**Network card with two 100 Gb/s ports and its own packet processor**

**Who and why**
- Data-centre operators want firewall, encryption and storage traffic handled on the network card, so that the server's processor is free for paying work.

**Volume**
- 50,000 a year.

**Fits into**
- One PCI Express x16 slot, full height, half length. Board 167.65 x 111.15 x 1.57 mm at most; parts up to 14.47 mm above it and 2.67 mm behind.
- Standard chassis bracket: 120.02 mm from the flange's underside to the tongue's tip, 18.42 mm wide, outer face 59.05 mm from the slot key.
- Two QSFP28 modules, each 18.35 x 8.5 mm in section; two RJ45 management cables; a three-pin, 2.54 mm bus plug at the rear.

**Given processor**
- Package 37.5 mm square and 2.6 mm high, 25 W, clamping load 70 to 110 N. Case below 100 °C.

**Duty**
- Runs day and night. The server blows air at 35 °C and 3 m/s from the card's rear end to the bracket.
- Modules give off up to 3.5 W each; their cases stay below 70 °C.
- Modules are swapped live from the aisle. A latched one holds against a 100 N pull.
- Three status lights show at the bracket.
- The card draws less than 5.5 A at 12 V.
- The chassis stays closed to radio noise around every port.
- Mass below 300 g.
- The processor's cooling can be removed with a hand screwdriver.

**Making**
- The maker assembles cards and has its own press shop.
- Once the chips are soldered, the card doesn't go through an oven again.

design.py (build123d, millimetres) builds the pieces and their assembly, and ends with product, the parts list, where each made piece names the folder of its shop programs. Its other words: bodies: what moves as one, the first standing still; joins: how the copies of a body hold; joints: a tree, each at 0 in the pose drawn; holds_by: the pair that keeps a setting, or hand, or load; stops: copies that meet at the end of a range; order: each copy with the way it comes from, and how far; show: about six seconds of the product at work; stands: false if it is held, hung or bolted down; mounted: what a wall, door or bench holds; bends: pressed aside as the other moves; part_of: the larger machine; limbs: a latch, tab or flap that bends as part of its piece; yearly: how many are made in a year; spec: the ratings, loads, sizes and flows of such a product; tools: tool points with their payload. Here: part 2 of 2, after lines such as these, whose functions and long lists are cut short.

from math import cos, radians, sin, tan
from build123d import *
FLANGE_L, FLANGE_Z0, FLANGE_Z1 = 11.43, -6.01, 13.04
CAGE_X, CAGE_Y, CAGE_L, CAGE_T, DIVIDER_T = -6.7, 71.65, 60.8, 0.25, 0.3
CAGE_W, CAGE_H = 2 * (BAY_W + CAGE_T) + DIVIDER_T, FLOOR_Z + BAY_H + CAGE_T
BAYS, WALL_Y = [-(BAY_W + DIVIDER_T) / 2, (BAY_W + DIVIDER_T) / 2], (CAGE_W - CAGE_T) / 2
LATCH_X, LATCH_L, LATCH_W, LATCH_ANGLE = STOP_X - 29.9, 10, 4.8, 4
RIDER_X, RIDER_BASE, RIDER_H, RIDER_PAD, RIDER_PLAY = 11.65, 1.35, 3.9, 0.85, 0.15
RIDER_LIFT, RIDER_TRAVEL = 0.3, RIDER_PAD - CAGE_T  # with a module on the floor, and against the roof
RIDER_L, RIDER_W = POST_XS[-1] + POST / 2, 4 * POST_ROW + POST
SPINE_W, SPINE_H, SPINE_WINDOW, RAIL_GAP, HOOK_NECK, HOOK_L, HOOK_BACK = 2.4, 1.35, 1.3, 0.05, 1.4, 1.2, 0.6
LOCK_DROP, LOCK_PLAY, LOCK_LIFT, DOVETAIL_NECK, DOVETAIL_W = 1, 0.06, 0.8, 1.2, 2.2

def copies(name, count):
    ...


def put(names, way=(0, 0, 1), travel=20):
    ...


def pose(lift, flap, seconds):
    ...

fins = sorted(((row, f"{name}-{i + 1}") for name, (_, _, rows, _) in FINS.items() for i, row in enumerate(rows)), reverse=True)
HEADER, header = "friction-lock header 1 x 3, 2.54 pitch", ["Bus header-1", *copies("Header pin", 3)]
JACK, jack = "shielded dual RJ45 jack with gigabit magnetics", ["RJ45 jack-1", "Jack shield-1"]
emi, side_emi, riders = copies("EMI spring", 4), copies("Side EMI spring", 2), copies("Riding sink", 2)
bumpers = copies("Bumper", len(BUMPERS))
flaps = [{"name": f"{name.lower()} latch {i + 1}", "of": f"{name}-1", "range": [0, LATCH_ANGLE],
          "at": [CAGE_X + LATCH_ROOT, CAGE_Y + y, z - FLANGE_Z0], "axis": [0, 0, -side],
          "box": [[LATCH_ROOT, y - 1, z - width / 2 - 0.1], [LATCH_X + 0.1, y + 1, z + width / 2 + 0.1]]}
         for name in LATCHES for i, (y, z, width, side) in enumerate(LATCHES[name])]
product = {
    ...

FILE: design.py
    "joins": [
        *[[part, "Board-1", "solder"] for part in ("Processor-1", "RJ45 jack-1", *header[1:], *copies("Module connector", 2))],
        *[[part, "Board-1", "press"] for part in ("Cage cover-1", "Cage divider-1")],  # the pins' eyes close in the plated holes
        ["Light pipe-1", "Board-1", "snap"],
        ["Bracket lug-1", "Bracket-1", "weld"],  # spot welds
        ["Jack gasket-1", "Bracket-1", "glue"],
        ["Ground strip-1", "Bracket-1", "glue"],
        ["Cage divider-1", "Cage cover-1", "stake"],
        *[[part, "Cage cover-1", "weld"] for part in ("Cage floor-1", *emi[:2], *side_emi)],  # laser spot welds
        *[[part, "Cage floor-1", "weld"] for part in emi[2:]],
        ["Divider EMI spring-1", "Cage divider-1", "weld"],
        ["Spring clip-1", "Cage cover-1", "snap"],  # its spine also lies under the divider's hooks
        *[[fin, "Heat sink base-1", "solder"] for _, fin in fins],  # low-melting solder, on the nickel
        ["Thermal pad-1", "Heat sink base-1", "glue"],  # it clings by its own tack until the springs squeeze it
        *[["Insulating film-1", part, "glue"] for part in ("Backplate-1", "Board-1")],  # adhesive on both faces: the plate stays when the sink is off
        *[[bumper, "Heat sink base-1", "glue"] for bumper in bumpers],
        *[[standoff, "Backplate-1", "press"] for standoff in copies("Standoff", 4)],
    ],
    "joints": [{"name": f"lift {i + 1}", "type": "slide", "on": "card", "moves": f"sink {i + 1}", "axis": [0, 0, 1], "range": [0, RIDER_TRAVEL],
                "at": [CAGE_X + RIDER_X + RIDER_L / 2, CAGE_Y + bay, CAGE_H - FLANGE_Z0], "holds_by": ["Spring clip-1", riders[i]]} for i, bay in enumerate(BAYS)],
    "stops": [{"joint": f"lift {i + 1}", "at": 0, "between": [riders[i], "Cage cover-1"]} for i in range(2)],  # upward only the clip holds it
    "limbs": flaps,
    "bends": [["Spring clip-1", rider] for rider in riders],
    "order": [
        {"put": ["Board-1"]},
        put(["Processor-1", *copies("Module connector", 2)]), put(jack), put(header),
        {"group": "cage", "steps": [
            {"put": ["Cage cover-1"]}, put(["Cage divider-1"], (0, 0, -1)), put(["Cage floor-1"], (0, 0, -1)),
            put([*emi, *side_emi, "Divider EMI spring-1"], (-1, 0, 0))]},
        put(["@cage"]), put(riders), put(["Light pipe-1"]),
        {"put": ["Spring clip-1"], "path": [[HOOK_L, 0, 0], [0, 0, 20]]},  # then each rail is pressed 0.3 further down, and snaps over its lugs
        {"group": "backplate", "steps": [{"put": ["Backplate-1"]}, put(copies("Standoff", 4), (0, 0, -1)), put(["Insulating film-1"])]},
        put(["@backplate"], (0, 0, -1)),
        {"group": "fins", "steps": [  # each is hooked into the one before as it leaves the die
            {"put": [fins[0][1]]}, *[{"put": [fin], "path": [[0, 0, LOCK_LIFT], [0, -5, 0]]} for _, fin in fins[1:]]]},
        {"group": "heat sink", "steps": [
            {"put": ["Heat sink base-1"]}, put(["@fins"]),
            put(copies("Spring", 4)), put(copies("Shoulder screw", 4)),
            put(copies("E-clip", 4), (-1, 0, 0), 6), put(["Thermal pad-1", *bumpers], (0, 0, -1))]},
        put(["@heat sink"]),
        {"group": "bracket", "steps": [{"put": ["Bracket-1"]}, put(["Bracket lug-1"]), put(["Jack gasket-1"], (1, 0, 0)), put(["Ground strip-1"], (1, 0, 0))]},
        put(["@bracket"], (-1, 0, 0)), put(copies("Bracket screw", 2)),
    ],
    "show": [pose(RIDER_LIFT, LATCH_ANGLE, 1), pose(RIDER_LIFT, 0, 0.5), {"light": True, "seconds": 3},
             pose(RIDER_LIFT, LATCH_ANGLE, 0.5), pose(0, 0, 1)],
    "spec": {
        "mates": [["Board-1", "PCIe card"], ["Bracket-1", "PCIe bracket"], ["Cage cover-1", "QSFP cage"], ["RJ45 jack-1", "RJ45 jack"]],
        "swap": {"pull": [0, 1, 0], "grip": "Bracket-1", "tools": True},
        "air": {"in": [1, 0, 0], "watts": 36, "rise": 15, "inlet": 35, "m_s": 3},
        "volts": 12, "watts": 36, "grams": 220,
    },
}
